**Hand-over note: humanoid robot for a parts-handling line**

The customer runs an assembly hall laid out for people and won't rebuild it. They want a full-size, two-legged humanoid robot with two arms and five-fingered hands, to carry totes and small parts between existing benches and shelves. We expect to build 20 a year.

What they need:
- It walks through their doors, 800 mm wide and 2,000 mm high, without turning sideways.
- It weighs no more than 80 kg with its battery.
- It picks and places at any height from 700 to 1,500 mm above the floor. Its fingertips reach at least 600 mm from the shoulder.
- Each hand carries 3 kg, also with the arm stretched out. A tote held in both hands may weigh 6 kg.
- It runs for 2 hours on a 48 V battery at an average draw of 450 W.
- It charges in place. One person can also change the battery without taking the robot apart.
- People work in the same hall. An emergency stop must bring the robot to rest under control before the power goes (stop category 1). There must be a stop on the robot and a wireless one.
- For starting and testing it hangs from an overhead gantry that the hall already has.
- It sees the floor ahead, its work and what is around it.
- Smooth, wipeable covers over structure, drives and wiring.

The hall is indoors and dry, with a level floor.

Our maker is a short-run robotics workshop. No moulds, dies or casting patterns will be made for this job, and everything is put together by hand at the bench.

---

**What the hall asks of the joints**

The masses below are estimates: 70 kg for the robot, 16 kg of it in each leg, and 6 kg of load.

- **One leg, hip roll.** The other 60 kg hang about 149 mm inboard of the hip: 60 × 9.81 × 0.149 = 88 N m.
- **Squat to a low bench, knee.** With the shin 43° forward the knee stands 243 mm ahead of the ankle. About 65 kg rest on two knees: 65 × 9.81 / 2 × 0.243 = 78 N m.
- **Weight on the toe edge of one foot.** 76 × 9.81 × 0.154 = 115 N m at the ankle.
- **Arm stretched out with 3 kg.** The load gives 3 × 9.81 × 0.605 = 18 N m and the arm about 12 more: 30 N m at the shoulder.

**Proportions and power**

1. **Shoulders 1,355 mm high, and knees that squat.** From the shoulder the grip lies 605 mm away and the middle fingertip 720 mm. A standing robot's grip ends at 750 mm, so the 700 mm bench needs bent legs. In the squat worked out here, with the thighs 49° from upright, the shoulder drops to 1,146 mm, and the grip reaches 700 mm height about 400 mm ahead of it.

2. **29 body axes.** Each leg has six, each arm seven, the neck two and the waist one. The waist only turns; hips and knees do the bending.

3. **Three sizes of joint module built here, and one bought.** Eight large, nine medium and four small modules share one layout: frameless motor, reducer, crossed roller bearing, encoder and drive board in turned housings. Eight bought 46 mm actuators serve neck, forearms and wrists, where 5 N m each is enough: 3 kg at the grip asks 3 × 9.81 × 0.085 = 2.5 N m of a wrist.

4. **Planetary gears in the legs, strain wave gears above.** A size 25 strain wave set gives 47 N m, which fails the hip's 88. The large motor through a 27.8:1 planetary set gives 3.8 × 27.8 × 0.86 = 91 N m, taken as 90 N m rated, and 260 peak. The shoulder needs only 30 N m, so there the 47 N m set fits a 90 mm housing.

**Legs that stay light below the hip**

5. **The knee drive sits at the hip.** At the knee, its bought parts alone (1.85 kg) would add 1.85 × 0.375² = 0.26 kg m² to every swing. A 48 mm crank and a rod carry the motion down 1:1. The price is rod force: at both ends of the 130° range the crank stands 25° off the rod's line, so the peak gives 260 / (0.048 × sin 25°) = 12.8 kN.
   - The 16 mm crank pin is one piece with its steel crank. With the load 6 mm from its root and an M8 thread through it, it bends with 12,800 × 6 / 377 = 204 N/mm² before the root's stress rise. So the root has a 1 mm fillet, and is hardened and ground.
   - The rod's eyes see 12,800 / (10 × 10) = 128 N/mm² on average. Even three times that at the bore's edge, 384, stays below the 500 or so at which 7075-T6 yields. The lever's pin bends with 370. How many such peaks eyes and pins last has to be worked out before release.

6. **Two motors share each ankle.** One medium drive per axis peaks at 89 N m and fails the 115 N m toe case. Both motors sit in the shin and move the heel through two rods, while the foot turns on a cross. Together they give 89 × 2 × 36 / 44 = 146 N m peak and 52 rated with the foot level. The wrist copies this at smaller scale.

7. **Hip yaw stands 120 mm behind the roll and pitch crossing.** Further forward it would meet the waist band and the thigh. One-leg standing then tilts its bearing forward with about 60 × 9.81 × 0.12 = 71 N m, on top of the 88 N m sideways, so it is a large module too.

8. **Limbs of milled plates.** The thigh's inner plate is 8 mm of 7075 with a spine 21 mm high; the 10 mm outer plate is bolted and dowelled to that spine, with the rod between them. Castings would need patterns.

**Hands that hold without current**

9. **One worm drive at each knuckle, and a link that curls the tip.** A second motor in every finger would double the wiring. The worm locks itself, so a grip survives a power cut. With 3 kg on four fingers, 40 mm from the knuckle, each needs 7.4 × 0.04 = 0.3 N m of its rated 0.6. The thumb has a second drive that swings it.

**Battery, stop and wiring**

10. **A 1,200 Wh pack low in the torso.** Two hours at 450 W take 900 Wh. The 6.4 kg pack slides out at the back behind a door with four screws. A socket in the back panel charges it in place.

11. **Two relays in series, opened by timers.** The stop makes the robot sit down under power; 3 s later each channel's timer opens its relay. Brakes hold waist and shoulders: 0.6 N m × 100 = 60 N m, against 30 needed. Braking energy goes to a resistor above 57 V, clear of the full pack's 54.6 V.

12. **One chain of power and data per limb.** Arm cables pass through hollow joints where they twist; leg cables run outside in loops. At every joint that a cable crosses, except wrist and thumb, clips or bushes on both links keep the pull off the plugs. Five contacts share a leg's 27 A, 5.4 A each of the 5.5 allowed. Uneven sharing would overload one, so the leg's plugs need more or larger contacts, or its current a lower limit.

13. **Six cameras.** Depth cameras look through visor, chest and waist band; three small wide-angle ones sit in the collar.

**Making, at 20 a year**

- Links, brackets and cranks: milled from 7075 and 6061 blocks, but the knee crank from 42CrMo4 steel and the wrist cross from phosphor bronze. Mating plates are reamed together.
- Module housings, hubs and rotor shafts: turned, then drilled or milled. Joint pins are turned only.
- Covers, palms and finger bones: PA12 sintered from powder, which needs no mould. Most covers have 2.2 mm walls; torso shells and vest are parted to fit the printer.
- Chest plate, finger links, flat windows and soles: laser-cut sheet.
- Visor: printed in tinted resin and polished.
- Ankle and wrist rods: drawn stainless rod, threaded at both ends.
- Drive boards and power board: FR4, assembled with their parts.
- Bought: motors, reducers, bearings, encoders, small actuators, finger drives, battery, computers, cameras, fans and fasteners.

**Assembly and service**

1. Build each module as a closed unit and run it in on the bench.
2. Hang the hip drives on the pelvis plate, close each thigh round its rod, then add the shin with its foot.
3. Add waist drive, torso cage, shoulder drives, electronics, neck and head.
4. Fit the torso covers and lifting eyes, slide in the battery and shut its door.
5. Build the arms outward from the shoulders.
6. For service, take off the covers and any part in front of the module's screws, unplug the module, draw out any cable that runs through it, unbolt the next link from its hub, then undo its ring screws.

**Check against the brief**

- Door 800 × 2,000 mm: met. About 615 mm wide with the arms 7° out; 1,700 mm high as it stands, 1,716 with straight legs.
- Mass up to 80 kg: 70 kg estimated; to be weighed.
- Work from 700 to 1,500 mm: met by geometry; balance in the squat is to be tested.
- Reach of 600 mm: met, 720 mm.
- 3 kg a hand: met at the shoulder, 30 of 47 N m, and at the elbow, where the load's 10 and less than the arm's 12 stay under 28. Carrying 6 kg while walking is to be tested.
- 2 hours at 450 W on 48 V: the energy is there; the draw is to be tested.
- Charging and battery change: met.
- Stop category 1, on the robot and wireless: partly missed. The stop on the robot is provided, and is to be tested. The wireless stop still depends on the vision computer and the supervisor, and a fault there can block it. It needs a safety-rated receiver wired into both timed channels.
- Gantry: met. Two M8 eyes carry 140 kg each on plumb slings, which need a spreader bar.
- Vision: partly missed. All six cameras face forward, so the robot must turn to see behind itself. The collar needs a wide-angle camera facing back, the head one on each side to look down past the shoulders, and the vision computer a port for each. The view of floor and work is to be tested.
- Covers: partly missed. Hip, shoulder and elbow drives, their cable loops and the knee, ankle and wrist joints stay visible. Gaiters of coated fabric must close them in; whether the drives stay cool enough inside has to be tested.
- No moulds, dies or patterns: met.

Weak spots I accept, but for the one that stays open:
- A fully bent wrist rolls only half as far.
- Hip roll on one leg uses 88 of 90 N m, so long one-legged stands will heat the drive. At 90 / (9.81 × 0.149) = 61.6 kg, 1.6 more than counted, it reaches its rating, and the changes still to come add weight: its heat in walking has to be tested with them fitted. This one stays open: if they add more than that, the drive needs a stronger motor or more cooling.
- The deepest squats pass the knee's rating and are for short moves only.

**What can still bring the robot or its tote down on someone**

- Legs, elbows, arm twists, forearm twists and wrists have no brakes, so the robot must sit before power goes. A reserve battery ahead of the relays must feed the sit-down if the main pack cuts out; its size has to be worked out. The elbows and arm twists need power-off brakes, for which the small module may have to grow; whether forearm twists and wrists hold a tote without current has to be worked out.
- No end stops are fitted; the controller keeps the links apart. The legs meet at 16° of inward roll. Past its range the knee can load its rod beyond 12.8 kN, so each knee needs hard stops; those for hips and arms have to be worked out.

The model that follows has none of these changes yet, nor those to the leg's plugs and under Stop, Vision and Covers. All of them hold up its release.

design.py (build123d, millimetres) builds the pieces and their assembly, and ends with product, the parts list, where each made piece names the folder of its shop programs. Its other words: bodies: what moves as one, the first standing still; joins: how the copies of a body hold; joints: a tree, each at 0 in the pose drawn; flexible: thin and springy; loops: pins that close a linkage; couples: gears, screws, belts and cables; cables: drawn only; order: each copy with the way it comes from, and how far; show: about six seconds of the product at work; yearly: how many are made in a year; spec: the ratings, loads, sizes and flows of such a product; drives: what moves each axis; tools: tool points with their payload; balances: it walks, flies, swims or balances; tolerances: datums, sizes and fits that matter, by piece. Part 1 of 6:

FILE: design.py
"""Full-size bipedal humanoid robot: 29 body axes and two hands with six drives each.

Every piece is drawn in the frame of its link: the origin on the link's joint, z up, the face toward -y, as the robot
stands upright with hanging arms. Side 1 is the robot's left (+x), side -1 its right.
"""

import math
from bisect import bisect
from collections import defaultdict
from dataclasses import dataclass, replace
from functools import cache
from itertools import accumulate

from build123d import *


X, Y, Z = Vector(1, 0, 0), Vector(0, 1, 0), Vector(0, 0, 1)


def facing(origin, z_dir, x_dir=None):
    """A frame at origin whose z points along z_dir."""
    return Plane(origin, x_dir or (Y if abs(Vector(z_dir).X) > 0.9 else X), z_dir).location


def bolt_circle(diameter, count, z=0, start=0):
    return [Rot(0, 0, start + 360 * k / count) * Pos(diameter / 2, 0, z) for k in range(count)]


def on_both_sides(x, *spots):
    """Places on the faces at -x and +x, looking outward, at each (y, z)."""
    return [facing((side * x, y, z), X * side) for side in SIDES for y, z in spots]


def in_clip(cable):
    """The cable's place in a P-clip, from the clip's screw; it runs along y."""
    return Pos(-CLIP_LEG - cable / 2, 0, CLIP_THICK + cable / 2)


def on_side(side, holes):
    """Holes of the left limb, as they lie on this side."""
    ways = [(at * Pos(0, 0, 1)).position - at.position for at in holes]
    return [facing((side * at.position.X, at.position.Y, at.position.Z), (side * along.X, along.Y, along.Z)) for at, along in zip(holes, ways)]


def clip_on_side(side, at):
    """A clip of the left limb, as it lies on this side."""
    spot, out, across = ((at * Pos(v)).position for v in (Vector(), Z, X))
    return facing(*(Vector(side * v.X, v.Y, v.Z) for v in (spot, out - spot, across - spot)))


# ================================================================ Sizes

# ---- Skeleton
HIP_X, HIP_Y, HIP_Z = 110, -20, 795  # where hip roll and hip pitch cross
HIP_YAW_Y = 100  # the yaw drive stands over the roll drive: further forward the thigh and the waist band would meet it
LEG_X = 146.5  # middle plane of thigh, shin and foot
THIGH, SHIN = 375, 357
WAIST_Y = 10
SHOULDER_X, SHOULDER_Y, SHOULDER_Z = 200, 5, 1355
UPPER_ARM, FOREARM = 250, 270
NECK_Y, NECK_Z = 5, 1545
SIDES = {1: "left", -1: "right"}

HIP_BEND, KNEE_BEND = 11, 24
POSE = {
    "shoulder pitch": {1: -3, -1: -88},
    "shoulder roll": {1: 24, -1: 34},
    "arm twist": {1: 26, -1: 14},
    "elbow": {1: 19, -1: 42},
    "forearm twist": {1: -13, -1: 54},
    "wrist pitch": {1: 0, -1: -26},
    "finger": {1: 28, -1: 8},
    "thumb swing": {1: 62, -1: 8},
    "thumb": {1: 26, -1: 20},
}

# ---- Screws: pitch, clearance hole, counterbore, head across, head high, hexagon key (ISO 4762, 12.9). All machine screws come with a locking patch
PITCH = {2: 0.4, 2.5: 0.45, 3: 0.5, 4: 0.7, 5: 0.8, 6: 1, 8: 1.25}
CLEARANCE = {2: 2.4, 2.5: 2.9, 3: 3.4, 4: 4.5, 5: 5.5, 6: 6.6, 8: 9}
COUNTERBORE = {2: 4.4, 2.5: 5.2, 3: 6.5, 4: 8, 5: 9.5, 6: 11, 8: 15}
CAP_HEAD = {2: (3.8, 2, 1.5), 2.5: (4.5, 2.5, 2), 3: (5.5, 3, 2.5), 4: (7, 4, 3), 5: (8.5, 5, 4), 6: (10, 6, 5), 8: (13, 8, 6)}
BUTTON_HEAD = {3: (5.7, 1.65, 2), 4: (7.6, 2.2, 2.5), 5: (9.5, 2.75, 3), 8: (14, 4.4, 5)}  # ISO 7380
LEAD_IN = 0.4  # chamfer at seats and pilots
REAMER_END = 0.6  # a reamed hole goes so far past its dowel
SLIP, EASY, TIGHT = 0.04, 0.16, 0.02  # the play of a hub's pilot and of a wide spigot on the diameter; the interference of a press or a nip
DOWEL_PLACE, SHOULDER_PLACE = 0.02, 0.025  # the zone for a dowel's hole beside its pilot; plus or minus, on the depth of a link's bearing seat

# ---- Cable fittings
CLIP_WIDE, CLIP_THICK, CLIP_BEND, CLIP_GRIP, CLIP_LEG = 10, 1.2, 1, 2.6, 8  # a P-clip's band; its screw stands so far beside the cable
GROMMET, GROMMET_LIP = (12, 8, 1.5, 15), 2  # hole, bore, panel, flange
CABLE_BUSH, CABLE_BUSH_FLANGE = 4.5, (2, 0.8)  # a split bush that grips its cable: its length; how much wider its flange is, and how thick
STANDOFF = (20, 1, 8, 6)  # it is bonded on, and carries a clip: its base across and thick, its post across and high
CLIP_POST, SHORT_POST, LONG_POST = (8, 6), 10, 70  # these are screwed in, and carry a clip: across flats, the stud's length; their own lengths
LEG_CABLE, LIMB_CABLE, SLIM_CABLE = 8, 5, 3.5

# ---- Covers
WALL = 2.2
SEAM = 0.6
BOSS_D, BOSS_FLOOR = 10, 3  # screw bosses of the covers, for M3
RELIEF = 0.8  # the depth of grooves and of the sunk bands along an edge
FAR = 400  # past any piece

# ---- Outer shapes, as rows of (z, half width or x0 and x1, front y, back y
TORSO = ((915, 166, -119, 132, 2.5), (965, 168, -120, 133, 2.5), (992, 166, -115, 130, 2.5), (1018, 151, -108, 123, 2.6), (1044, 134, -100, 115, 2.8),
         (1081, 133, -96, 112, 3), (1129, 138, -100, 114, 3), (1184, 151, -111, 118, 3), (1233, 163, -119, 121, 3), (1290, 157, -123, 122, 3.2),
         (1330, 151, -117, 119, 3.4), (1391, 143, -96, 103, 3.6), (1428, 138, -70, 84, 3.6), (1443, 123, -54, 70, 3.6), (1458, 106, -35, 52, 3.6), (1470, 92, -10, 28, 3.6))
COLLAR = ((1392, 96, -90, 98, 3.6), (1428, 94, -77, 88, 3.6), (1440, 90, -64, 75, 3.2), (1453, 74, -49, 63, 2.6), (1461, 55, -38, 56, 2.2),
          (1474, 47, -29, 52, 2), (1500, 47, -28, 52, 2), (1514, 44, -28, 49, 2))
HEAD_ROWS = ((-42, 30, -74, 20, 2.3), (-34, 43, -81, 42, 2.3), (-22, 53, -86, 58, 2.3), (-2, 63, -90, 74, 2.3), (28, 72, -94, 86, 2.3), (55, 75, -95, 91, 2.3), (156, 75, -94, 91, 2.3))
HEAD_TOP = (74, "dome")
PELVIS_ROWS = ((862, 44, -72, 60, 3), (872, 58, -78, 70, 3), (895, 72, -86, 76, 2.8), (918, 80, -90, 78, 2.6))
THIGH_ROWS = ((-378, -52, 48, -58, 48, 3.2), (-325, -61, 53, -68, 56, 3.2), (-237, -75, 66, -76, 66, 3.2), (-145, -90, 79, -82, 74, 3.2), (-90, -90, 84, -82, 76, 3.6),
              (-25, -50, 89, -75, 74, 6.5), (73, -40, 88, -73, 73, 6.5))
THIGH_TOP = (73, 0.36)
HIP_GUARD_ROWS = ((-132, -76, 30, -58, -2, 3.4), (-105, -86, 30, -59, -2, 3.4), (-68, -99, 30, -56, -2, 3.4))
SHIN_ROWS = ((-386, 50, -45, 58, 3.4), (-325, 57, -47, 66, 4), (-236, 63, -61, 72, 4), (-154, 64, -64, 76, 4), (-90, 62, -62, 68, 3.6), (-25, 52, -58, 52, 3.2), (-3, 46, -54, 48, 3.2))
SHOE_ROWS = ((-67, 58, -152, 92, 3.6), (-52, 59, -149, 92, 3.6), (-36, 57, -134, 89, 3.6), (-23, 54, -108, 85, 3.6), (-14, 47, -84, 78, 3.6))
UPPER_ARM_ROWS = ((-160, -44, 48, -54.5, 44, 3.3), (-140, -45, 50, -55, 46, 3.3), (-80, -46, 54, -57, 51, 3.2), (-20, -54, 56, -59, 55, 3.2), (62, -54, 56, -59, 55, 3.6))
UPPER_ARM_TOP = (36, "dome")
ELBOW_ROWS = ((-100, 45, -44, 44, 2.5), (-62, 49, -45, 45, 3), (-25, 51, -43, 43, 4.5), (41, 51, -41, 41, 5.5))
ELBOW_TOP = (41, 0.12)
FOREARM_ROWS = ((-5, 43, -43, 43, 2.7), (60, 43, -43, 43, 2.7), (169, 44, -45, 45, 2.6))
PALM_ROWS = ((-102, 43, -14, 16, 4.5), (-75, 42, -18, 21, 4.2), (-48, 39, -21, 22, 3.6), (-25, 32, -22, 22, 3))


@dataclass(frozen=True)
class Bolts:
    circle: float
    thread: float
    count: int
    grip: float  # what the link leaves under the heads
    length: float
    start: float = 0

    def at(self, z=0):
        return bolt_circle(self.circle, self.count, z, self.start)

    @property
    def screw(self):
        return f"Cap screw M{self.thread}x{self.length}"


@dataclass(frozen=True)
class Driver:
    """A round drive board, as seen from its parts' side."""
    piece: str
    across: float
    circle: float
    screws: tuple  # their angles on that circle
    bridges: tuple  # x, y and turn of each half bridge
    lead: tuple  # a bridge's hole for the motor's lead: where, how wide, and the lead's diameter
    pads: tuple  # x and y of the brake's pads; the thermistor's lie opposite
    trunk: tuple  # the two sockets of the chain: poles, their turn and their shift from the middle, and how far out they end
    branch: tuple = ()  # two fused outlets, likewise
    rows: int = 1  # of the sockets' contacts
    overhang: float = 0  # of their corners, which the cap must pass

    holes = property(lambda b: [Rot(0, 0, angle) * Pos(b.circle / 2, 0, 0) for angle in b.screws])
    lead_holes = property(lambda b: [Pos(x, y, 0) * Rot(0, 0, turn) * Pos(*b.lead[:2], 0) for x, y, turn in b.bridges])

    def socket(self, side, branch=False):
        """The middle of its mouth; x points out of it."""
        _, turn, shift, out = self.branch if branch else self.trunk
        return Rot(0, 0, PLUG_TURN + side * turn) * Pos(out, side * shift, 0)

    @property
    def peg_holes(self):
        _, back, inward = SOCKET_PEG
        return [self.socket(side, branch) * Pos(-back, end * (SOCKET_PITCH * (kind[0] - 1) / 2 - inward), 0)
                for branch, kind in enumerate((self.trunk, self.branch)) if kind for side in SIDES for end in (SIDES if self.rows == 1 else (0,))]


DRIVER = Driver("Drive board", 60, 54, (90, 210, 330), ((7.5, 18.5, 0), (20.2, 1, -90), (-20, 2.8, 90)), (1.5, 5.4, 1.75, 1.6), (18.8, -19), (6, 0, 7.2, 27.5), rows=2)
LARGE_BRIDGES = tuple((*tuple((Rot(0, 0, turn) * Pos(0, 34.5, 0)).position)[:2], turn) for turn in (0, -45, 45))
LARGE_DRIVER = Driver("Large drive board", 90, 82, (20, 160, 270), LARGE_BRIDGES, (1.5, 6, 3, 2.6), (15.5, 38.5), (12, 35.5, 0, 42.5), (6, 87, 0, 44.5), overhang=1.5)


@dataclass(frozen=True)
class Module:
    name: str
    od: float
    ring: float  # thickness of the link's ring, which is centred by the output bearing and backs it
    proud: float  # the output bearing stands so far into that ring, as its pilot
    bearing: tuple  # bore, outside, width
    mount: Bolts
    output: Bolts
    pilot: float
    reducer: tuple = ()  # ring outside, pitch circle, ring width, length over all
    wall: float = 0
    motor: tuple = ()  # outside, stack, air gap circle, rotor bore
    web: float = 2.5
    board: Driver = DRIVER
    gears: tuple = ()  # of its compound planetary set: the pitch circles of the sun, and of the stepped planets' two rows

    face = property(lambda m: m.ring + 1)  # of the output hub
    bearing_rear = property(lambda m: m.proud - m.bearing[2])
    reducer_rear = property(lambda m: m.bearing_rear - m.reducer[3])
    reducer_front = property(lambda m: m.reducer_rear + m.reducer[2])
    bolted_ring = property(lambda m: m.mount.circle < m.reducer[0])  # the mounting screws pass through the reducer's ring itself, and not through a flange
    wall_rear = property(lambda m: m.reducer_rear - m.wall)
    stack_front = property(lambda m: m.wall_rear - WINDING_GAP - END_WINDING)
    stack_rear = property(lambda m: m.stack_front - m.motor[1])
    rear = property(lambda m: m.stack_rear - END_WINDING - WINDING_GAP)
    web_rear = property(lambda m: m.stack_rear - 2)
    boss_end = property(lambda m: m.web_rear + m.web + 1)
    cap_seat = property(lambda m: m.rear - CARRIER)
    board_front = property(lambda m: m.cap_seat - BOARD_STAND)
    back = property(lambda m: m.board_front - BOARD - PARTS_ROOM - CAP_FLOOR)
    mouth = property(lambda m: max(m.motor[0], m.board.across + 4))
    cap_holes = property(lambda m: bolt_circle(m.mouth + 5, 3, m.rear, m.board.screws[-1] + 120))
    case_thread = property(lambda m: m.reducer_rear if m.bolted_ring else m.reducer_front - GEAR_PILOT - GEAR_FLANGE[1])  # where the module's own screws enter the motor housing
    case_screw = property(lambda m: 20 if m.bolted_ring else 12)
    case_holes = property(lambda m: bolt_circle(m.mount.circle, m.mount.count // 2, m.case_thread, m.mount.start + 90 / m.mount.count))
    case_grip = property(lambda m: m.case_screw - CASE_THREAD)

    def hub_screws(self, z):
        """A dowel stands in the first hole of a built module's hub."""
        return self.output.at(z)[bool(self.reducer):]

    def reducer_screws(self, z):
        """The module's own two, which draw the reducer's output to the hub; they lie between the planets."""
        return bolt_circle(self.pilot + 5, 2, z, 180 / self.output.count + 180 / PLANETS)

    @property
    def planetary_ratio(self):
        """The planets' rear row runs between the sun and the fixed ring, their front row in the output's ring."""
        sun, rear, front = self.gears
        fixed, turning = sun + 2 * rear, sun + rear + front
        return round((1 + fixed / sun) / (1 - fixed * front / (turning * rear)), 1)


LARGE = Module("Large", 124, 10, 8, (60, 90, 13), Bolts(115, 5, 8, 4, 25, 22.5), Bolts(48, 5, 12, 3, 20), 24, (104, 90, 14, 16), 3, (110, 20, 84, 68), 4, LARGE_DRIVER, (22, 34, 25))
MEDIUM = Module("Medium", 90, 7, 4, (40, 65, 10), Bolts(75, 4, 6, 2, 30), Bolts(30, 5, 8, 3, 20), 16, (85, 63.5, 7, 16), 6, (80, 13, 61, 50), gears=(24, 18, 14.7))  # teeth: 48 and 36 of module 0.5, 21 of module 0.7
SMALL = Module("Small", 75, 7, 5.5, (30, 55, 10), Bolts(64, 3, 6, 2, 25), Bolts(23, 4, 8, 2.5, 16), 13, (71, 50.8, 6, 14), 5, (60, 10, 43, 33))
MINI = Module("Mini", 46, 5, 2, (20, 32, 5), Bolts(39, 2.5, 4, 2.3, 6, 45), Bolts(17, 3, 4, 1.8, 6, 45), 8.5)
MINI_LENGTH, MINI_BORE, MINI_PLUG = 40, 6.5, 12
END_WINDING, WINDING_GAP, AIR_GAP, STACK_RIM = 4, 1, 0.5, 2.2
STATOR_SLOTS, ROTOR_POLES, GLUE_GAP = 18, 20, 0.05
FRONT_BEARING, REAR_BEARING = (15, 24, 5), (17, 26, 5)  # 6802 and 6803
BEARING_BOSS, BEARING_LIP, SHAFT_BORE, SHAFT_COLLAR, ROTOR_SEAT, BELL_WALL = 29, 1.5, 11, 20, 18, 1.25
SHAFT_FLAT, BELL_FLAT = 6.9, 8  # from the axis: the flats that drive the reducer and take the rotor's torque
BEARING_PRESS, BELL_PRESS, SUN_PLAY = 0.01, 0.06, 0.02  # a sun or wave generator slides over its flat and is bonded, so that no press strains its rim
GEAR_FLANGE, GEAR_PILOT, GEAR_RELIEF = (122, 3), 3, 0.2  # the large ring gear's flange, across and thick: the eight mounting screws clamp it, and it holds 700 N m; its pilot in the gear housing; the room at its ends
PLANETS, GEAR_ROW, FLANGE_THREAD = 4, 6.5, 9
CASE_THREAD, CASE_DOWEL, HUB_DOWEL, HUB_DOWEL_OUT = 4.5, (3, 8), 20, 4  # dowels clock the housing in its ring, and the link on the hub
SHIM, HUB_GAP = 0.3, 0.2  # the shim behind the output bearing is peeled down from 0.5, until the ring stands 0.03 over its nominal height; the hub seats on the inner ring alone
BOSS_DEPTH, DOWEL_SLOT = 8, 0.6  # the reducer's output boss; the hub's dowel slides into a radial slot of it, so much longer than wide
REDUCER_SCREW, REDUCER_THREAD = {True: 8, False: 12}, 5  # the length of its M2.5, which a planetary set takes sunk; their thread in the hub
HOUSING_CLIP = (45, -18, 6.5)  # the large motor housing is tapped for a clip on either side of its sockets: turn, z, depth
ROTOR_SEAL = (14, 3)
THIN_LEAD, LEAD_LANE, BRAKE_SLOTS = 0.8, 1.4, (11, 12)  # the brake's two leads run back through these slots of the stator
TUBE, TUBE_WALL, BOSS_PILOT, PILOT_HEIGHT = 10, 0.5, 4, 2
FIN_PITCH, FIN_GROOVE, FIN_ROOT = 3.5, 2, 2.5
ROTOR_RING, OUTPUT_RING, RING_FACE, RING_LIFT = (32, 21), 19, 1.7, 0.3  # the encoder's two targets, whose faces lie so far behind the bell
ENCODER, ENCODER_GAP, TARGET_RIM = (36, 11, 2), 0.5, 0.8  # its stator, and the bell's rim round the outer target
BRAKE_OD, BRAKE_BORE, BRAKE_ARMATURE, BRAKE_GAP = 45, 30, (1, 0.6, 1.5), 0.2  # flange, leaf spring and armature
BRAKE_SHIM = 0.4  # peeled down from 0.8 for a gap within 0.05, by two depths that are measured before bonding: armature to rear bearing, and coil to its shoulder
BOARD, BOARD_BORE, PARTS_ROOM = 1.6, 10, 3.2
CARRIER, BOARD_STAND, BOARD_BOSS = 1.2, 2, 5
CAP_WALL, CAP_FLANGE, CAP_FLOOR, CAP_BORE = 1.25, 2.5, 1.5, GROMMET[0]
HEAT_PAD, HEAT_PAD_AT = (14, 5, 2.7), 2.6  # squeezed to 2.2 between a half bridge's two transistors and the cap
PLUG_TURN, SOCKET_PITCH = 270, 3  # the sockets' way from x
SOCKETS = {1: (3.7, 10, 4.4), 2: (3.7, 12.3, 7.4)}  # Micro-Fit 3.0 of one row and of two: width beyond its poles, depth, height
SOCKET_PEG = (3, 4.6, 2.15)  # a socket's pegs: across, behind its mouth, inside its outer poles; that of two rows has one, in the middle
THROUGH_CABLED = {"shoulder pitch": LIMB_CABLE, "arm twist": SLIM_CABLE}  # a cable runs through these modules, and a bush in the cap grips it
ANCHORED = ("hip roll", "hip pitch")  # the caps of these carry a standoff, for a clip near the axis
HUB_SLEEVE = (8.5, TUBE, 2.6, 12, 0.8)  # guards the cable where it leaves the hub
# The reducers are ordered with flanges and bores to suit these housings. The planetary sets give 27.8 and 25.8 to 1, and pass on 86 and 89% of the torque
# kind: size, reducer, its three parts, ratio, brake, rated and peak N m
DRIVE_KINDS = {
    "large": (LARGE, "Large planetary", ("ring gear", "carrier", "sun"), LARGE.planetary_ratio, False, 90, 260),
    "fast": (MEDIUM, "Medium planetary", ("ring gear", "carrier", "sun"), MEDIUM.planetary_ratio, False, 32, 89),
    "strong": (MEDIUM, "Medium", ("circular spline", "flexspline", "wave generator"), -100, True, 47, 110),
    "small": (SMALL, "Small", ("circular spline", "flexspline", "wave generator"), -100, False, 28, 57),
}
MINI_RATED, MINI_PEAK = 5, 11

# ---- Two-rod joints of ankle and wrist. Origin on the cross, pitch about x, the cranks point to +y

@dataclass(frozen=True)
class Linkage:
    name: str
    kind: str
    size: Module
    gap: float  # from the middle to each side plate
    heights: tuple  # of the two drives, which are also the rods' lengths
    crank: float
    crank_thick: float
    heel: float  # from the cross to the rods' lower balls
    ball: tuple  # ball, neck, socket's width, socket across, stand-off, stud's thread, its hexagon across and high
    shank: tuple  # the socket's shank: across, end, the rod's thread, its depth
    pin: float
    stub: tuple  # the roll pins: across; the length of the toe's and of the heel's, and how much of it is pressed into the lug
    cross: tuple  # half height, front, rear
    lugs: tuple  # thickness of toe lug and heel post, their foot's z, half width there, screws' thread
    dowels: tuple  # of the lugs: their size, and the x and y of each
    toe: tuple = ()  # half width and the screws' y of a toe lug that leans back
    brace: tuple = ()  # behind the heel post: the y of a second row of screws, its top's z at the post and at its end

    crank_face = property(lambda k: k.gap + k.size.face + k.crank_thick)
    ball_x = property(lambda k: k.crank_face + k.ball[4])
    drive_frames = property(lambda k: [facing((side * k.gap, 0, z), X * side) for side, z in zip(SIDES, k.heights)])
    lug_middles = property(lambda k: (k.cross[1] - 0.2 - k.lugs[0] / 2, k.cross[2] + 0.2 + k.lugs[1] / 2))
    lug_feet = property(lambda k: (k.toe or (k.lugs[3], k.lug_middles[0]), (k.lugs[3], k.lug_middles[1]), *((k.lugs[3], y) for y in k.brace[:1])))
    lug_holes = property(lambda k: [facing((side * (half - k.lugs[4] - 0.5), y, k.lugs[2]), -Z) for half, y in k.lug_feet for side in SIDES])
    lug_dowels = property(lambda k: [Pos(x, y, k.lugs[2]) for x, y in k.dowels[1:]])
    heel_studs = property(lambda k: on_both_sides(k.crank_face, (k.heel, 0)))


ANKLE = Linkage("Ankle", "fast", MEDIUM, 20.5, (239, 141), 44, 8, 36, (16, 9, 8, 23, 11, 8, 13, 3.5), (12, 31, 8, 14), 12, (10, (20, 10), (35, 14)), (11, -18, 28.8), (10, 14, -67, 18, 5),
                ((3, 8), (-7.5, 9), (7.5, 9), (-5, 36), (5, 36)), (13, 20), (67, -24, -52))
WRIST = Linkage("Wrist", "mini", MINI, 14, (118, 68), 20, 5, 18, (10, 5, 4, 14, 7, 4, 7, 2), (6.5, 17, 4, 7), 6, (5, (10, 5), (10, 5)), (6, -9, 14.8), (5, 7, -20, 7.5, 2.5), ((2.5, 6), (0, -11.7), (0, 18.5)))
BUSH_WALL, ROD_BUSH = 1, 10
PITCH_BUSH, ROLL_BUSH = (12, 14, 12, 20, BUSH_WALL), (10, 12, 9, 18, BUSH_WALL)  # bore, outside, length, flange, wall
THIN_NUT = {4: (7, 2), 8: (13, 4)}  # ISO 4035
PIN_HEAD = 2
KEEPER_Z = -11  # a screwed washer laps the outer end of each of the ankle's roll pins, and the pitch pin stops the inner one
KEEPER_HOLES = [facing((0, y + end * thick / 2, KEEPER_Z), Y * end) for y, thick, end in zip(ANKLE.lug_middles, ANKLE.lugs, (-1, 1))]
TOE_LUG_KNEE, TOE_LUG_FOOT, TOE_LUG_BACK = -23, (3, 27, -44), (-19, -34)  # it leans back under the cross, out of the shin cover's way
LARGE_WASHER = {3: (9, 3.2, 0.8), 5: (15, 5.3, 1.2), 8: (24, 8.4, 2)}  # ISO 7093

# ---- Pelvis and hips
YAW_PLATE, SADDLE_DEPTH, SADDLE = 8, 31, (50, 34)  # the saddle lies round the roll drive: its half width at the ring, its radius round the yaw axis
DEEP_COUNTERBORE = 10  # its cutter is long enough to reach past the ring
YAW_FACE = LARGE.od / 2 + 1 + YAW_PLATE  # of the yaw hub, above the roll axis
PELVIS_Z, PELVIS_THICK = HIP_Z + YAW_FACE + 1, 16
PELVIS_TOP = PELVIS_Z + MEDIUM.ring  # the floor of its pockets
WAIST_Z = 937
COLUMN_FLANGE, COLUMN_CIRCLE = 118, 108
COLUMN_HOLES = [Pos(0, WAIST_Y, PELVIS_TOP) * at for at in bolt_circle(COLUMN_CIRCLE, 6)]
PELVIS_NOSE, PELVIS_REAR = -62, 82
PELVIS_DOWEL_PLACE, PELVIS_DOWEL_PLAY = 0.04, 0.04  # its two rings lie far apart, so their dowels' holes have a wider zone, and as much more play
PELVIS_CLIPS = [facing((side * 24, PELVIS_REAR, PELVIS_Z + PELVIS_THICK / 2), Y, X * side) for side in SIDES]
PELVIS_COVER_HOLES = [facing((side * 24, PELVIS_NOSE, PELVIS_Z + PELVIS_THICK / 2), -Y) for side in SIDES]
PELVIS_SLOT = (9, 884, 888)
ROLL_PLATE_Y, ROLL_PLATE, EAR_Z, EAR_X = 66, 12, 68, -12
RING_RIM = 2
THIGH_HALF, THIGH_INNER, CRANK_THICK = 19.5, 8, 8
PITCH_X = LEG_X - HIP_X - THIGH_HALF - LARGE.face  # of the pitch module's face, from the roll axis
EAR_HOLES = [facing((PITCH_X, y, end * z), X) for end in (1, -1) for y, z in ((59, 52), (49, 61))]
EAR_DOWELS, LINK_DOWEL = [facing((PITCH_X, 60, end * 62.5), X) for end in (1, -1)], (5, 12)
ROLL_Y = HIP_Y + ROLL_PLATE_Y + ROLL_PLATE + LARGE.face - HIP_YAW_Y  # of the roll module's face, from the yaw axis
YAW_SEAT, ROLL_SEAT, PITCH_SEAT = facing((0, 0, YAW_FACE + LARGE.face), -Z), facing((0, ROLL_Y, 0), -Y), facing((PITCH_X, 0, 0), X)
ROLL_HUB_SEAT = facing((0, ROLL_PLATE_Y + ROLL_PLATE + LARGE.face, 0), -Y)
CLIP_ARM = (-58, 7)  # of the roll plate: its end and half height. The leg's cable is clipped on both links of each hip joint
YAW_CLIP_TURN, ROLL_CLIP_TURN = 150, 70  # of the clips on the posts of both drives; each loop keeps 4 diameters of radius through its joint's range
ROLL_CAP_TURN, PITCH_CAP_TURN = -85, 15  # of the clips on the caps
ROLL_CAP_CLIP = ROLL_SEAT * Pos(0, 0, LARGE.back - STANDOFF[3]) * facing((0, 0, 0), -Z, Y) * Rot(0, 0, ROLL_CAP_TURN)
ROLL_LINK_CLIPS = (facing((CLIP_ARM[0], ROLL_PLATE_Y + ROLL_PLATE / 2, 0), -X, Y * 3 - Z), PITCH_SEAT * Pos(0, 0, LARGE.back - STANDOFF[3]) * facing((0, 0, 0), -Z, X + Y) * Rot(0, 0, PITCH_CAP_TURN))

# ---- Thigh and knee
KNEE_CRANK, LEVER_ANGLE = 48, 25  # the lever leans forward from the straight leg's axis
LEVER = (-KNEE_CRANK * math.sin(math.radians(LEVER_ANGLE)), KNEE_CRANK * math.cos(math.radians(LEVER_ANGLE)))
KNEE_RANGE, KNEE_PIN, PIN_BOSS = 130, 16, 15  # at both ends of the range the drive's peak pulls the rod with 12.8 kN, which bends the lever's pin with 370 N/mm2
ROD_X, ROD_THICK, ROD_HALF, ROD_EYE = -10.5, 10, 9, 14
ROD_BACK = (110, 345, 16)  # the rod is so thick between these lengths, against buckling
ROD_WAIST = (THIGH + KNEE_CRANK * math.cos(math.radians(LEVER_ANGLE + KNEE_RANGE)), 7.8, 40)  # place, half width and radius: it passes the knee's bush at full bend
KNEE_BUSH, KNEE_SINK = (20, 23, 11.5, 30, 1.5), 0.65  # the rod loads the knee with 5 kN in a deep squat; the sunk flanges leave 0.3 of end play
CRANK_PIN, CRANK_FILLET = THIGH_HALF - LARGE.face - CRANK_THICK - ROD_X + 0.2, 1
KNEE_BOSS, THIGH_NECK = 23, -10  # the lever's pin swings past this front edge
SPINE, SPINE_POCKETS, PLATE_FLOOR = (-9, 30, -330, -78), ((-132, -98), (-197, -140), (-267, -205), (-326, -275)), 5
SPINE_ROW, NECK_SCREW = 23.5, (3, -86)  # the y of screws and dowels; the first screw stands in the middle of the outer plate's neck
SPINE_HOLES = [facing((THIGH_HALF - LARGE.ring, y, z), X) for y, z in (NECK_SCREW, *((SPINE_ROW, z) for z in (-136, -201, -271, -321)))]
SPINE_DOWELS = [facing((THIGH_HALF - LARGE.ring, SPINE_ROW, z), X) for z in (-111, -296)]
HIP_CHEEK, HIP_RIB = (6, 18), (-43, -20, 27)  # behind the rod the inner plate is thicker: from this y, so thick; the rib's top at its front and back, and its thickness
KNEE_HUB_ROOM = 86  # outside this circle the rib rises to the knee drive's ring, and props it against the rod's pull
THIGH_SPLIT = 6
THIGH_COVER_HOLES = {"front": on_both_sides(THIGH_HALF, (-18.5, -165), (0, -295)), "rear": on_both_sides(THIGH_HALF, (12, -165), (12, -250))}
HIP_GUARD_HOLES = [facing((-THIGH_HALF, -19, z), -X) for z in (-86, -116)]
THIGH_CLIPS = [facing((side * THIGH_HALF, -11, -240), X * side, -Y) for side in SIDES]
HIP_CLIP, HIP_CLIP_TURN = facing((-5, SPINE[1], -110), Y, Z), 20
KNEE_SEAT, THIGH_HUB_SEAT = facing((THIGH_HALF, 0, 0), -X), facing((-THIGH_HALF - LARGE.face, 0, 0), X)
THIGH_CHEEK = 41  # the covers' inner edge at the hip, which passes the pelvis at full roll
THIGH_OPENING = ((THIGH_CHEEK, 90), (THIGH_CHEEK, -22, 26), (-16, -50, 80), (-78, -93, 30), (-104, -150), (-130, -150), (-130, 90))
KNEE_OPENING, THIGH_WEDGE, SHIN_WEDGE = (41, -321), 19, 29  # half width and top; the wedges leave room to kneel
HIP_BADGE, HIP_BAND, KNEE_BAND = 62, ((20, 90), (55, 90), (57, -38, 40), (-10, -72, 80), (-84, -112), (-84, -60)), 15  # the bands are sunk along both openings
THIGH_FRONT_TRIM = ((-58, -98), (-38, -117, 45), (10, -117), (10, -90), (-58, -90))  # (y, z); a trim cuts a feather edge back to a land of 1
THIGH_REAR_TRIM = ((-64, -222), (-57, -162, 42), (44, -162, 45), (55, -222))  # (x, z)
PRINT_TILT = 41  # the long thigh covers lie slanted in the powder bed

# ---- Shin and foot
SHIN_FACE = ANKLE.gap + MEDIUM.ring
SHIN_SPACERS, SPACER_D, SPACER_SINK = ((-18, -34), (-12, -280)), 14, 1.5  # the spacers' ends are pilots that line up the plates
TIE_BAR_TAP = (5, 12)
SHIN_SPLIT = 8
SHIN_FRONT_HOLES = on_both_sides(SHIN_FACE, (-30, -56), (-4, -305))
SHIN_RIM, HEEL_RELIEF = 53, (20, -323, 28)  # the heel post swings into this notch
SHIN_CLIPS = [facing((side * SHIN_FACE, 6, -42), X * side, Y) for side in SIDES]
SHIN_REAR_HOLES = [facing((side * (ANKLE.gap + MEDIUM.ring / 2), SHIN_RIM, z), Y) for side in SIDES for z in (-153, -181)]
SHIELD, SHIELD_TOP, SHIELD_GAP = ((31, -197, 8), (45, -122, 60), (41, -55)), (34, -5), 3
SHIN_TRIM = ((40, -136, 30), (52, -101))  # (x, z), behind the knee
FOOT_TOP, FOOT_PLATE, SOLE = ANKLE.lugs[2], 8, 4
FOOT_HALF, FOOT_TOE, FOOT_HEEL = 59, -154, 93
SHOE_HOLES = [facing((side * 36, y, FOOT_TOP), -Z) for side in SIDES for y in (-124, -104)]
TOE_ARCH = ((42, FOOT_TOP - 3), (16, FOOT_TOP + 7, 30))
# so that it clears the shin at full bend and roll
SHOE_OPENING, SHOE_SIDES = (49, -92, 76), ((-100, -10), (-62, -38, 14), (10, -38, 40), (35, -24, 10), (65, -24, 15), (74, -19), (74, -10))  # cut low for the shin

# ---- Torso cage and what it carries
BASE_Z, BASE_THICK = WAIST_Z + MEDIUM.face, 8
CAGE_X, CAGE_FRONT, CAGE_REAR, CAGE_TOP, TOP_THICK, CHEST_THICK = 108, -45, 65, 1408, 6, 3
CAGE_FACE, CAGE_FOOT, CHEST_Y = CAGE_X + MEDIUM.ring, BASE_Z + BASE_THICK, CAGE_FRONT - CHEST_THICK
CAGE_MIDDLE = CAGE_X + MEDIUM.ring / 2
CAGE_WINDOWS = ((1020, 1100), (1112, 1184))
CAGE_GROMMETS = [facing((CAGE_X, 10, z), X) for z in (1218, 974)]  # each leg's cable passes the battery outside the cage
CAGE_CLIPS = {side: facing((side * CAGE_FACE, 22, 1106), X * side) for side in SIDES}
BASE_CLIPS = [facing((side * 52, 58, CAGE_FOOT), Z, X * side) for side in SIDES]
BASE_HOLES = [facing((side * CAGE_MIDDLE, y, CAGE_FOOT), -Z) for side in SIDES for y in (-35, -5, 25, 55)]
TOP_HOLES, HOIST_SCREWS = ([Pos(side * CAGE_MIDDLE, y, CAGE_TOP) for side in SIDES for y in row] for row in ((-24,), (34, 56)))
CHEST_HOLES = [facing((side * CAGE_MIDDLE, CAGE_FRONT, z), -Y) for side in SIDES for z in (990, 1106, 1222, 1300, 1385)]
BATTERY, BATTERY_Z, BATTERY_GAP, RAIL_D = (214, 103, 200), 997, 5.2, 12
RAILS = [(y, z) for y in (-8, 32) for z in (BATTERY_Z - RAIL_D / 2, BATTERY_Z + BATTERY[2] + 0.5 + RAIL_D / 2)]
BATTERY_REAR, BATTERY_PAD = CAGE_FRONT + BATTERY_GAP + BATTERY[1], (70, 100, 7.5)  # the door squeezes the pack against this foam
FAN, FAN_THICK, FAN_Y, FAN_Z = 60, 10, 10, 1262
FAN_HOLES = bolt_circle(50 * math.sqrt(2), 4, 0, 45)
CAMERA, CAMERA_STAND, CHEST_CAMERA_Z, BAND_CAMERA_Z = (90, 25, 25), 36, 1321, 939
CAMERA_HOLES = [Pos(side * 22.5, 0, 0) for side in SIDES]
# piece: width, height, depth, and the places (x, z) of its copies on the chest plate
UNITS = {"Vision computer": (110, 110, 42, [(0, 1235)]), "Motion computer": (110, 90, 26, [(0, 1120)]), "Converter": (62, 44, 20, [(-50, 1030), (50, 1030)])}
FANNED = ("Vision computer", "Motion computer")  # a fan blows into the fins of each
POWER_BOARD, POWER_Z, POWER_STAND = (168, 86), 1256, 5
POWER_HOLES = [Pos(side * 74, end * 38, 0) for side in SIDES for end in SIDES] + [Pos(0, 38, 0)]
POWER_SEAT = facing((0, CAGE_FRONT + POWER_STAND, POWER_Z), Y, -X)
RESISTOR, RESISTOR_SEAT = (50, 29, 16, 2.5), facing((0, 48, CAGE_TOP), -Z)  # the braking resistor hangs under the top plate: length, width, height, foot
RESISTOR_HOLES = [Pos(side * 19.85, side * 10.7, 0) for side in SIDES]
HOIST_PAD, HOIST_EYE = (86, 26, 8), (20, 6, 36, 20, 13)  # the top plate's pads over the side plates: from this x and y, so high. The eye is DIN 580 M8: collar across and high, ring outside and inside, shank
HOIST_SEATS, HOIST_WELL = [Pos(side * 98, 45, CAGE_TOP + TOP_THICK + HOIST_PAD[2]) for side in SIDES], 42  # each eye stands in a well behind the shoulder strap; plumb slings pass the head by 15
CAMERA_CLIP = facing((50, -28, CAGE_TOP + TOP_THICK), Z, X)  # the head camera's lead rises beside the neck, where its plug has room
IMU, IMU_Y = (44, 30, 16), 50
IMU_HOLES = [Pos(side * 17, IMU_Y, CAGE_FOOT) for side in SIDES]

# ---- Torso covers; outlines are (x, z, rounding) from the bottom up
TORSO_SPLIT, TORSO_BELT, VEST_OUT, VEST_IN = 16, 1225, -2.9, -0.7  # shells and vest are parted to fit the printer
NECKLINE = ((60, 1397, 24), (96, 1480))
VEST_EDGE = ((35, 957), (43, 1023, 200), (50, 1084, 100), (61, 1125, 6), (96, 1147, 30), (127, 1218, 200), (148, 1277, 4), (139, 1325, 100), (128, 1428, 50), (126, 1490))
CREASE, CHEST_PROUD = ((30, 1335, 8), (67, 1302, 5), (160, 1337)), 1.2
CHEST_WINDOW, BAND_WINDOW = (37, 1311, 1331), (46, 931, 946)
PANE, PANE_Y = 2, -118  # flat panes of cast sheet, square to the cameras
RIBS, RIB_PITCH, RIB_PATCH = 13, 8, ((66, 1131), (94, 1151), (129, 1232), (112, 1222))
BAND_LOW, BAND_HIGH = ((-140, 918), (8, 960, 150), (150, 960)), ((-140, 952), (8, 984, 150), (150, 984))  # (y, z)
BAND_SWEEP = ((200, 880), (200, 969), (40, 922, 250))  # the front band's lower edge rises toward the hips
SHOULDER_HOLE, STRAP_TOP = 116, 1466
SHELL_HOLES = {"band front": on_both_sides(CAGE_FACE, (-25, 969)), "band rear": on_both_sides(CAGE_FACE, (45, 973)),
               "lower front": on_both_sides(CAGE_FACE, (-30, 1008), (-30, 1192)), "lower rear": on_both_sides(CAGE_FACE, (50, 1008), (50, 1192)),
               "upper front": on_both_sides(CAGE_FACE, (-35, 1262), (-39, 1402)), "upper rear": on_both_sides(CAGE_FACE, (58, 1310), (58, 1390))}
VEST_HOLES = {"lower": [facing((x, CHEST_Y, z), Y) for x, z in ((0, 1000), (-82, 1172), (82, 1172), (-92, 1275), (92, 1275))],
              "upper": [facing((side * 28, CHEST_Y, z), Y) for side in SIDES for z in (1350, 1382)]}
BACK_HOLES = {name: [facing((side * CAGE_MIDDLE, CAGE_REAR, z), Y) for side in SIDES for z in heights] for name, heights in (("door", (1030, 1170)), ("panel", (1290, 1380)))}
DOOR_OPENING, DOOR_LAP = (118, 995, 1200), 7
DOOR_TRIM = ((80, 1031), (70, 1042, 20), (71, 1096, 100), (90, 1168), (60, 1168), (60, 1031))  # (y, z), of the door's flanks
OPENING_TRIM = ((84, 1031), (76, 1042, 20), (76, 1092, 100), (87, 1145), (100, 1145), (100, 1031))  # of the shell's edge under them
VEST_TRIMS = {"upper": ((-80, 1322), (-71, 1377, 200), (-53, 1422, 30), (-45, 1429), (-30, 1429), (-30, 1322)),
              "lower": ((-88, 1249), (-82, 1265, 40), (-74, 1277), (-79, 1302, 100), (-79, 1335), (-60, 1335), (-60, 1249))}  # (y, z), of the vest's flanks
FLANK_X, WELL_TRIM = 120, (1447, 27, 86)  # the flanks lie beyond this; the notch where an eye's well meets the neckline: z, across, half length
STOP_SEAT, ON_SEAT = facing((0, 117, 1330), Y), facing((0, 121, 1280), Y)  # of the stop button and the on button
CHARGE_SEAT, SERVICE_SEAT = (facing((side * 42, 120, 1280), Y) for side in SIDES)  # the charger's socket and the network's
DUCT, DUCT_WALL, GRILLE = (-19, 58, 1233, 1291), 2, (20, 57, 6, 7)  # (y, z) of the ducts behind the cage's fans; their outlets' y, the slots' number and height
BUTTON_BODY, PANEL_RIB = 34, (6, 15, 20)  # the ribs that carry a blow on the stop button: wide, deep, beside it
COLLAR_HOLES = [Pos(side * 52, y, CAGE_TOP + TOP_THICK) for side in SIDES for y in (52,)]
COLLAR_SEAM, NECK_SEAM, NECKLINE_BAND = (1431, 1432.2), (1492, 1493.2), 12
COLLAR_TOP = 1512  # inside the head
STRAP_FACET = ((160, 1345), (134, 1345), (110, 1378, 20), (110, 1480), (160, 1480))  # sunk along the straps' outer edges
LENSES, LENS_Z, LENS = ((0, -86), (-52, -84), (52, -84)), 1413, (13, 10)

# ---- Neck and head
NECK_TOP, NECK_FLANGE, NECK_CIRCLE, NECK_FOOT = 1490, 70, 62, 6
NECK_HOLES = [Pos(0, NECK_Y, CAGE_TOP + TOP_THICK) * at for at in bolt_circle(NECK_CIRCLE, 4)]
NECK_SEAT, NOD_SEAT = Pos(0, 0, NECK_TOP - NECK_Z), facing((16, 0, 0), X)
HEAD_PLATE_X, HEAD_PLATE = 16 + MINI.face, 6
HEAD_HOLES = [facing((HEAD_PLATE_X + HEAD_PLATE, y, z), X) for y, z in ((32, 40), (32, 72))]
HEAD_CLIP = facing((HEAD_PLATE_X + HEAD_PLATE, -10, 18), X, -Y)
EYE_Y, EYE_Z, HOLDER = -48, 55, 3
HOLDER_HOLES = [facing((HEAD_PLATE_X + HEAD_PLATE / 2, EYE_Y + HOLDER, EYE_Z + end * 18), -Y) for end in SIDES]
NECK_OPENING, HELMET_OFF = (51, -71, 78, 44), [[0, -30, 0], [0, 0, 150]]  # shell and visor come off as one: forward past the camera, then up
JAW_TRIM = ((-67, -35), (-45, -17, 35), (9, -26, 50), (54, -2, 100), (76, 9), (90, 9), (90, -50), (-67, -50))  # (y, z), of the neck's opening
EAR = (79, 4, 36, 36)  # its crown, and its radius
VISOR_EDGE = ((-120, -37), (-74, -34, 20), (-48, -14, 30), (-36, 28, 60), (-8, 66, 40), (22, 90, 30), (22, 200), (-120, 200))  # (y, z)

# ---- Arms
ROLL_FRONT, YOKE = -30, 8  # the shoulder roll module's face; the thickness of the arm's plates
SHOULDER_SEAT = facing((0, ROLL_FRONT, 0), -Y)
PITCH_HUB_SEAT, SHOULDER_NECK = facing((CAGE_X - SHOULDER_X, 0, 0), X), (-48, 28, 30)  # the neck: its end, half height, rear
SHOULDER_CAVITY, ELBOW_CAVITY = 44, 36  # the hub screws are reached through these
SHOULDER_EXIT, SHOULDER_LID = facing((SHOULDER_NECK[0] - 19, SHOULDER_NECK[2], 0), Y), (-76, -44, 20, 1)  # the cable is pushed out from under the lid: its ends, half height, thickness
SHOULDER_LID_HOLES = [facing((-51, ROLL_FRONT - MEDIUM.ring, side * 12), -Y) for side in SIDES]
ARM_PLATE_Y, TWIST_Z, ARM_BLOCK = ROLL_FRONT - MEDIUM.face, -150, 36
ARM_RIB = 4  # on the front of the upper arm's plate
TWIST_SEAT = facing((0, 0, TWIST_Z), -Z)
ARM_RING_HOLES = [facing((x, ARM_PLATE_Y, TWIST_Z + up), -Y) for x in (-22, 22) for up in (0, 22)]
ARM_RING_DOWELS = [facing((x, ARM_PLATE_Y, TWIST_Z + 11), -Y) for x in (-24, 24)]
ARM_RING_HALF, ARM_BLOCK_GAP = 39.5, 12  # the block is two posts, with the module between them
ARM_FACE_HOLES = [facing((-7, ARM_PLATE_Y - YOKE - ARM_RIB, z), -Y) for z in (-108, -119, -130)]
ARM_SIDE_HOLES = {side: [facing((side * ARM_RING_HALF, y, TWIST_Z - SMALL.ring / 2), X * side) for y in (-16,)] for side in SIDES}
ARM_BACK_HOLES, ARM_SPLIT = {side: [facing((side * 20, ARM_PLATE_Y, z), Y) for z in (-76, -88)] for side in SIDES}, 4
ARM_COVER_HOLES = {"cover": ARM_SIDE_HOLES[1] + ARM_BACK_HOLES[1], "front": ARM_SIDE_HOLES[-1] + ARM_FACE_HOLES, "rear": ARM_BACK_HOLES[-1]}
ARM_POST, POST_CLIP_TURN = facing((22, ARM_PLATE_Y, -58), Y, X), -15  # the arm's cable is held on both links of each joint
SHOULDER_STANDOFF = facing((-12, ROLL_FRONT - MEDIUM.back, 15), Y, X + Z * 3)  # inboard of the axis, so that the cable bends right over it
SHOULDER_CLIPS = (SHOULDER_STANDOFF * Pos(0, 0, STANDOFF[3]), ARM_POST * Pos(0, 0, LONG_POST) * Rot(0, 0, POST_CLIP_TURN))
SHOULDER_COVER_EDGE = ((80, 46), (30, 47, 30), (-4, 38, 20), (-21, 20, 10), (-17, -20, 60), (-14, -52, 10), (1, -67, 10), (8, -85, 20), (13, -138, 14), (24, -152, 14), (26, -175), (80, -175))
SHOULDER_SLOT, ARM_RIM = (-40.5, 35), (6, -68)  # the black rim round the white cover is so thick, from this height up
ELBOW_RELIEF, WRIST_RELIEF = ((-10, -160.5), (-40, -152), (-70, -152), (-70, -180), (-10, -180)), ((48, -6), (34, 6, 12))  # room for the bent forearm and hand
ELBOW_X, ELBOW_NECK, ELBOW_FLOOR = 24, (46, 24), 6.5  # the elbow module's face; the neck's lower end and half depth
ELBOW_SEAT, TWIST_HUB_SEAT = facing((ELBOW_X, 0, 0), X), facing((0, 0, UPPER_ARM + TWIST_Z), -Z)
ELBOW_EXIT = facing((-27, 0, ELBOW_NECK[0] + 14), -X)
FOREARM_PLATE_X, FOREARM_PLATE, TURN_Z = ELBOW_X + SMALL.face, 7, -93
TURN_SEAT = facing((0, 0, TURN_Z), -Z)
FOREARM_RING_HOLES, FOREARM_DOWELS = ([facing((FOREARM_PLATE_X, side * y, TURN_Z + 1), X) for side in SIDES] for y in (8, 15.5))
FOREARM_DOWEL = (4, 12)  # the two dowels take the elbow's torque
ELBOW_COVER_HOLES = {"outer": [facing((FOREARM_PLATE_X + FOREARM_PLATE, y, z), X) for y, z in ((-28, 0), (28, 0), (0, -76))], "inner": [facing((-32, y, TURN_Z + 1), -X) for y in (-11, 11)]}
LINER_HOLES = [facing((-8, end * 31, TURN_Z), -Z) for end in SIDES]
LINER_TAB = (-37, 3, 9, -38)  # for a clip: its face, thickness, half width and top, which passes under the elbow module
# Behind the axis, so that the cable bends right over it. The right forearm is the left one turned round, so its clip lies further back, and its standoff higher
ELBOW_STANDOFFS = {side: clip_on_side(side, facing((ELBOW_X + SMALL.back, 19, z), -X, Y - Z * 2)) for side, z in ((1, -4), (-1, 2))}
ELBOW_CLIPS = {side: at * Pos(0, 0, STANDOFF[3]) for side, at in ELBOW_STANDOFFS.items()}
LINER_CLIP = facing((LINER_TAB[0], 4, LINER_TAB[3] - CLIP_WIDE / 2), -X, Y)
ELBOW_SLOT, ELBOW_DISC = (41, -65), 60
FOREARM_TOP, FOREARM_BLOCK = FOREARM + TURN_Z - MINI.face, 10  # of the twist hub, above the wrist
WRIST_FACE = WRIST.gap + MINI.ring
BLOCK_HOLES = on_both_sides(WRIST.gap, (-16, FOREARM_TOP - FOREARM_BLOCK / 2), (16, FOREARM_TOP - FOREARM_BLOCK / 2))
FOREARM_COVER_HOLES = on_both_sides(WRIST_FACE, (-20, 153), (20, 153), (-10, 35))
FOREARM_VENTS, VENT = on_both_sides(WRIST_FACE, (-24, 60), (-24, 69))[:2], 4
FOREARM_GROOVE = (-12, -10.8, 68, 116)
WRIST_CLIP = facing((WRIST_FACE, -2.5, 21), X, Y)
WRIST_NOTCH = (8.5, 18, 12)  # the heel post swings into it
FLANGE_TOP, HAND_FLANGE = WRIST.lugs[2], 5
PALM_HOLES = bolt_circle(31.5, 4, FLANGE_TOP - HAND_FLANGE, 45)

# ---- Hands. A finger's frame: the origin on its knuckle, the axis x, the tip toward -z, its back toward +y
FINGER_HALF, KNUCKLE, TONGUE, FORK_GAP, SOCKET_PLAY = 7.5, 7, 3, 0.25, 0.12
DRIVE_LENGTH, DRIVE_PEG, TONGUE_END, TONGUE_PIN = 40, 31, -19, -14.5
PHALANGES = {"Finger": (40, 44, 8), "Thumb": (32, 38, 11)}  # the lengths of both, and half the first one's depth

TIP_SECTIONS = ((0.2, FINGER_HALF, 0.9, 4.5), (0.55, 7.2, 0.82, 5.2), (0.8, 6.5, 0.72, 4.9), (0.94, 5, 0.55, 3.8), (1, 2.6, 0.28, 1.8))
LINK_ARM, LINK_THICK, FINGER_PIN = 3.6, 1, 2
TIP_BUSH, TIP_BOSS = (4, 4), 7.6  # a brass bush in a boss spreads the link pin's load in the nylon
FINGERS = {"index": (29.5, -114, 5), "middle": (10, -116, 1), "ring": (-10, -114, -3), "little": (-29.5, -111, -7)}  # x toward the thumb, z, splay
THUMB_ROOT, THUMB_KNUCKLE, THUMB_DROP = (30, -44), (54, -32), 50
BACK_PLATE_Y, BACK_PLATE_TOP, KNUCKLE_BAR, HAND_CABLE_Y = KNUCKLE + 2 * SOCKET_PLAY, -34, -93, 9
BACK_PLATE_HOLES = [facing((x, BACK_PLATE_Y, -64), Y) for x in (-24, 22)]
HAND_BOARD, HAND_BOARD_Z, THUMB_LEAD = (34, 14, 8), -62, 24
LEAD_CHANNELS = ((-34, 34, -75, -68), (-12, -4, -56, -50), (0, 50, -60, -56))
FINGER_RATED, FINGER_PEAK, FINGER_SPEED = 0.6, 1.2, 170

# ---- Plugs on the power board, (u, v) as seen from its parts' side
POWER_PLUGS = {"battery": (-58, -37), "left leg": (58, -30), "right leg": (58, -17.5), "left arm": (52, -6.5), "right arm": (52, 3), "neck": (52, 13), "resistor": (74, 13),
               "left converter": (-62, 37), "right converter": (-49, 37), "left fan": (-36, 37), "right fan": (-26, 37), "stop": (-13, 37), "computer": (18, 38)}
PLUG_HEIGHT = 12

# ================================================================ Features

UP = (Align.CENTER, Align.CENTER, Align.MIN)
SKETCH_PLANES = {"x": (Plane.YZ, 1), "y": (Plane.XZ, -1), "z": (Plane.XY, 1)}
CUT, TURNED_OVER = Mode.SUBTRACT, Rot(180, 0, 0)


def belt(*wheels):
    """The outline that a belt makes round wheels (u, v, radius), listed anticlockwise. A negative radius is an inside corner, none a sharp one."""
    wheels = [(Vector(w[0], w[1]), w[2] if len(w) > 2 else 0) for w in wheels]
    runs = []
    for (a, ra), (b, rb) in zip(wheels, wheels[1:] + wheels[:1]):
        angle = math.atan2((b - a).Y, (b - a).X) - math.acos((ra - rb) / (b - a).length)
        out = Vector(math.cos(angle), math.sin(angle))
        runs.append((a + out * ra, b + out * rb))
    edges = []
    for (start, end), (after, _), (_, radius) in zip(runs, runs[1:] + runs[:1], wheels[1:] + wheels[:1]):
        edges.append(Edge.make_line(start, end))
        if radius and (after - end).length > 1e-6:
            edges.append(Edge.make_tangent_arc(end, end - start, after))
    return Face(Wire(edges))


def outline(*corners):
    """A polygon through corners (u, v, radius of the rounding)."""
    points = [Vector(c[0], c[1]) for c in corners]
    if sum(a.cross(b).Z for a, b in zip(points, points[1:] + points[:1])) < 0:
        return outline(*corners[::-1])
    wheels = []
    for before, here, after, corner in zip(points[-1:] + points, points, points[1:] + points[:1], corners):
        back, ahead, radius = (before - here).normalized(), (after - here).normalized(), corner[2] if len(corner) > 2 else 0
        centre = here + (back + ahead).normalized() * (radius / math.sin(math.radians(back.get_angle(ahead)) / 2)) if radius else here
        wheels.append((centre.X, centre.Y, math.copysign(radius, ahead.cross(back).Z)))
    return belt(*wheels)


def both_sides(*half):
    """Corners of the right half, from the bottom up, and their mirror images."""
    return [*half, *((-c[0], *c[1:]) for c in half[::-1] if c[0])]


def panel(u0, u1, v0, v1, radius=0):
    return outline((u0, v0, radius), (u1, v0, radius), (u1, v1, radius), (u0, v1, radius))


def disc(u, v, diameter):
    return Face(Wire.make_circle(diameter / 2, Plane((u, v, 0))))


def arc_slot(radius, width, start, end):
    """The room that a disc sweeps as it goes round the origin from one angle to the other."""
    spot = lambda angle, out, ahead=0: (Rot(0, 0, angle) * Pos(radius + out * width / 2, ahead * width / 2, 0)).position
    middle = (start + end) / 2
    stops = [spot(start, 1), spot(middle, 1), spot(end, 1), spot(end, 0, 1), spot(end, -1), spot(middle, -1), spot(start, -1), spot(start, 0, -1), spot(start, 1)]
    return Face(Wire([Edge.make_three_point_arc(*stops[k:k + 3]) for k in range(0, 8, 2)]))


def blended(radius, *shapes):
    """The shapes as one, with this radius in the inside corners."""
    face = shapes[0].fuse(*shapes[1:]).clean().faces()[0]
    inside = [v for v in face.vertices() if sum(face.is_inside(Vector(v) + at.position) for at in bolt_circle(0.2, 36, 0, 3)) > 18]
    return face.fillet_2d(radius, inside)


def prism(sketch, axis, start=-FAR, end=FAR):
    """The sketch drawn out along an axis. Its (u, v) are (y, z) along x, (x, z) along y and (x, y) along z."""
    plane, way = SKETCH_PLANES[axis]
    return Solid.extrude(plane.offset(way * start).location * sketch, plane.z_dir * way * (end - start))


def pad(sketch, axis, start=-FAR, end=FAR, mode=Mode.ADD):
    add(prism(sketch, axis, start, end), mode=mode)


def pocket(sketch, axis, start=-FAR, end=FAR):
    pad(sketch, axis, start, end, CUT)


def turned(*profile, mode=Mode.ADD):
    """Revolves a profile of (diameter, z) about z; a third number chamfers that corner."""
    points = [Vector(p[0] / 2, 0, p[1]) for p in profile]
    corners = []
    for before, here, after, p in zip(points[-1:] + points, points, points[1:] + points[:1], profile):
        corners += [here + (other - here).normalized() * p[2] for other in (before, after)] if len(p) > 2 else [here]
    corners = [c for c, before in zip(corners, corners[-1:] + corners) if (c - before).length > 1e-6]
    revolve(Face(Wire.make_polygon(corners)), Axis.Z, mode=mode)


def rod(diameter, start, end, at=Location()):
    return Solid.make_cylinder(diameter / 2, abs(end - start), Plane(at * Pos(0, 0, min(start, end))))


def drill(places, diameter, start, end):
    add([rod(diameter, start, end, at) for at in places], mode=CUT)


def lead_in(places, diameter):
    """Chamfers the mouth of a bore that goes down from z = 0 of each place."""
    add([Solid.make_cone(diameter / 2, diameter / 2 + LEAD_IN, LEAD_IN, Plane(at * Pos(0, 0, -LEAD_IN))) for at in places], mode=CUT)


def break_edges(plate, axis):
    """For a plate that is too long for the tumbler: chamfers the square edges of both its faces, but for the small holes."""
    levels = plate.faces().filter_by(axis).group_by(axis)
    square = [edge for face in plate.faces() if abs(face.normal_at().dot(axis.direction)) < 0.01 for edge in face.edges()]
    rims = [wire for face in (*levels[0], *levels[-1]) for wire in face.wires() if wire.length > math.pi * COUNTERBORE[4]]
    chamfer([edge for wire in rims for edge in wire.edges() if edge in square], LEAD_IN)


def fitted_bore(places, diameter, depth, both_ends=False):
    """A bore that fits, from z = 0 of each place down."""
    drill(places, diameter, -depth, 0)
    lead_in(places + [at * Pos(0, 0, -depth) * TURNED_OVER for at in places if both_ends], diameter)


def screw_holes(places, thread, thick, grip=None):
    """Clearance holes from z = 0 of each place up to thick, counterbored down to grip."""
    drill(places, CLEARANCE[thread], 0, thick)
    if grip:
        drill(places, COUNTERBORE[thread], grip, thick)


def tapped_holes(places, thread, depth, through=False):
    """Threads from z = 0 of each place down; a blind one has its core drilled on by two pitches."""
    drill(places, thread, -depth, 0)
    if not through:
        drill(places, round(thread - PITCH[thread], 1), -depth - 2 * PITCH[thread], -depth)


def dowel_seats(places, diameter, depth):
    """Reamed from z = 0 of each place down, for a dowel that is pressed in."""
    drill(places, diameter - TIGHT, -depth - REAMER_END, 0)


def dowel_holes(places, diameter, depth, play=TIGHT):
    """Reamed from z = 0 of each place up, to slide over that dowel."""
    drill(places, diameter + play, 0, depth + REAMER_END)


def ring(outer, inner, start, end):
    with BuildPart() as piece:
        turned((inner, start), (outer, start), (outer, end), (inner, end))
    return piece.part


def mirrored(left):
    with BuildPart() as right:
        add(left.mirror(Plane.YZ))
    return right.part


# ---- Sculpted bodies: rows of (z, x0, x1, y0, y1, fullness), lofted. Fullness 2 is an ellipse, 6 nearly square.

def section(z, x0, x1, y0, y1, fullness, widest):
    x, half, edges = (x0 + x1) / 2, (x1 - x0) / 2, []
    for deep in (y1 - widest, y0 - widest):
        turns = [k * math.pi / 400 for k in range(401)]
        fine = [Vector(x + half * math.copysign(abs(math.cos(t)) ** (2 / fullness), math.cos(t)),
                       widest + deep * (abs(math.sin(t)) ** (2 / fullness) if 0 < k < 400 else 0), z) for k, t in enumerate(turns)]
        run = [0, *accumulate((b - a).length for a, b in zip(fine, fine[1:]))]
        spots = [(bisect(run, s := run[-1] * k / 12) - 1, s) for k in range(1, 12)]
        points = [fine[0], *(fine[i] + (fine[i + 1] - fine[i]) * ((s - run[i]) / (run[i + 1] - run[i])) for i, s in spots), fine[-1]]
        ways = [Y * math.copysign(run[-1] / 12, way * deep) for way in (1, -1)]
        edges.append(Edge.make_spline(points, ways, parameters=list(range(13)), scale=False))
    return Wire(edges)


def closing_rows(row, depth, how, widest):
    """Rows that close an end over depth: as a "dome", or as a barrel about x whose ends draw in by the share how."""
    z, x0, x1, y0, y1, fullness = row
    x, rows = (x0 + x1) / 2, []
    for f in (0.12, 0.2, 0.3, 0.4, 0.5, 0.6, 0.7, 0.8, 0.87, 0.93, 0.97, 0.99, 1):
        fx = f if how == "dome" else 1 - how * (1 - f) ** 2
        rows.append((z + depth * (1 - math.sqrt(1 - f * f)), x + (x0 - x) * fx, x + (x1 - x) * fx, widest + (y0 - widest) * f, widest + (y1 - widest) * f, fullness))
    return rows
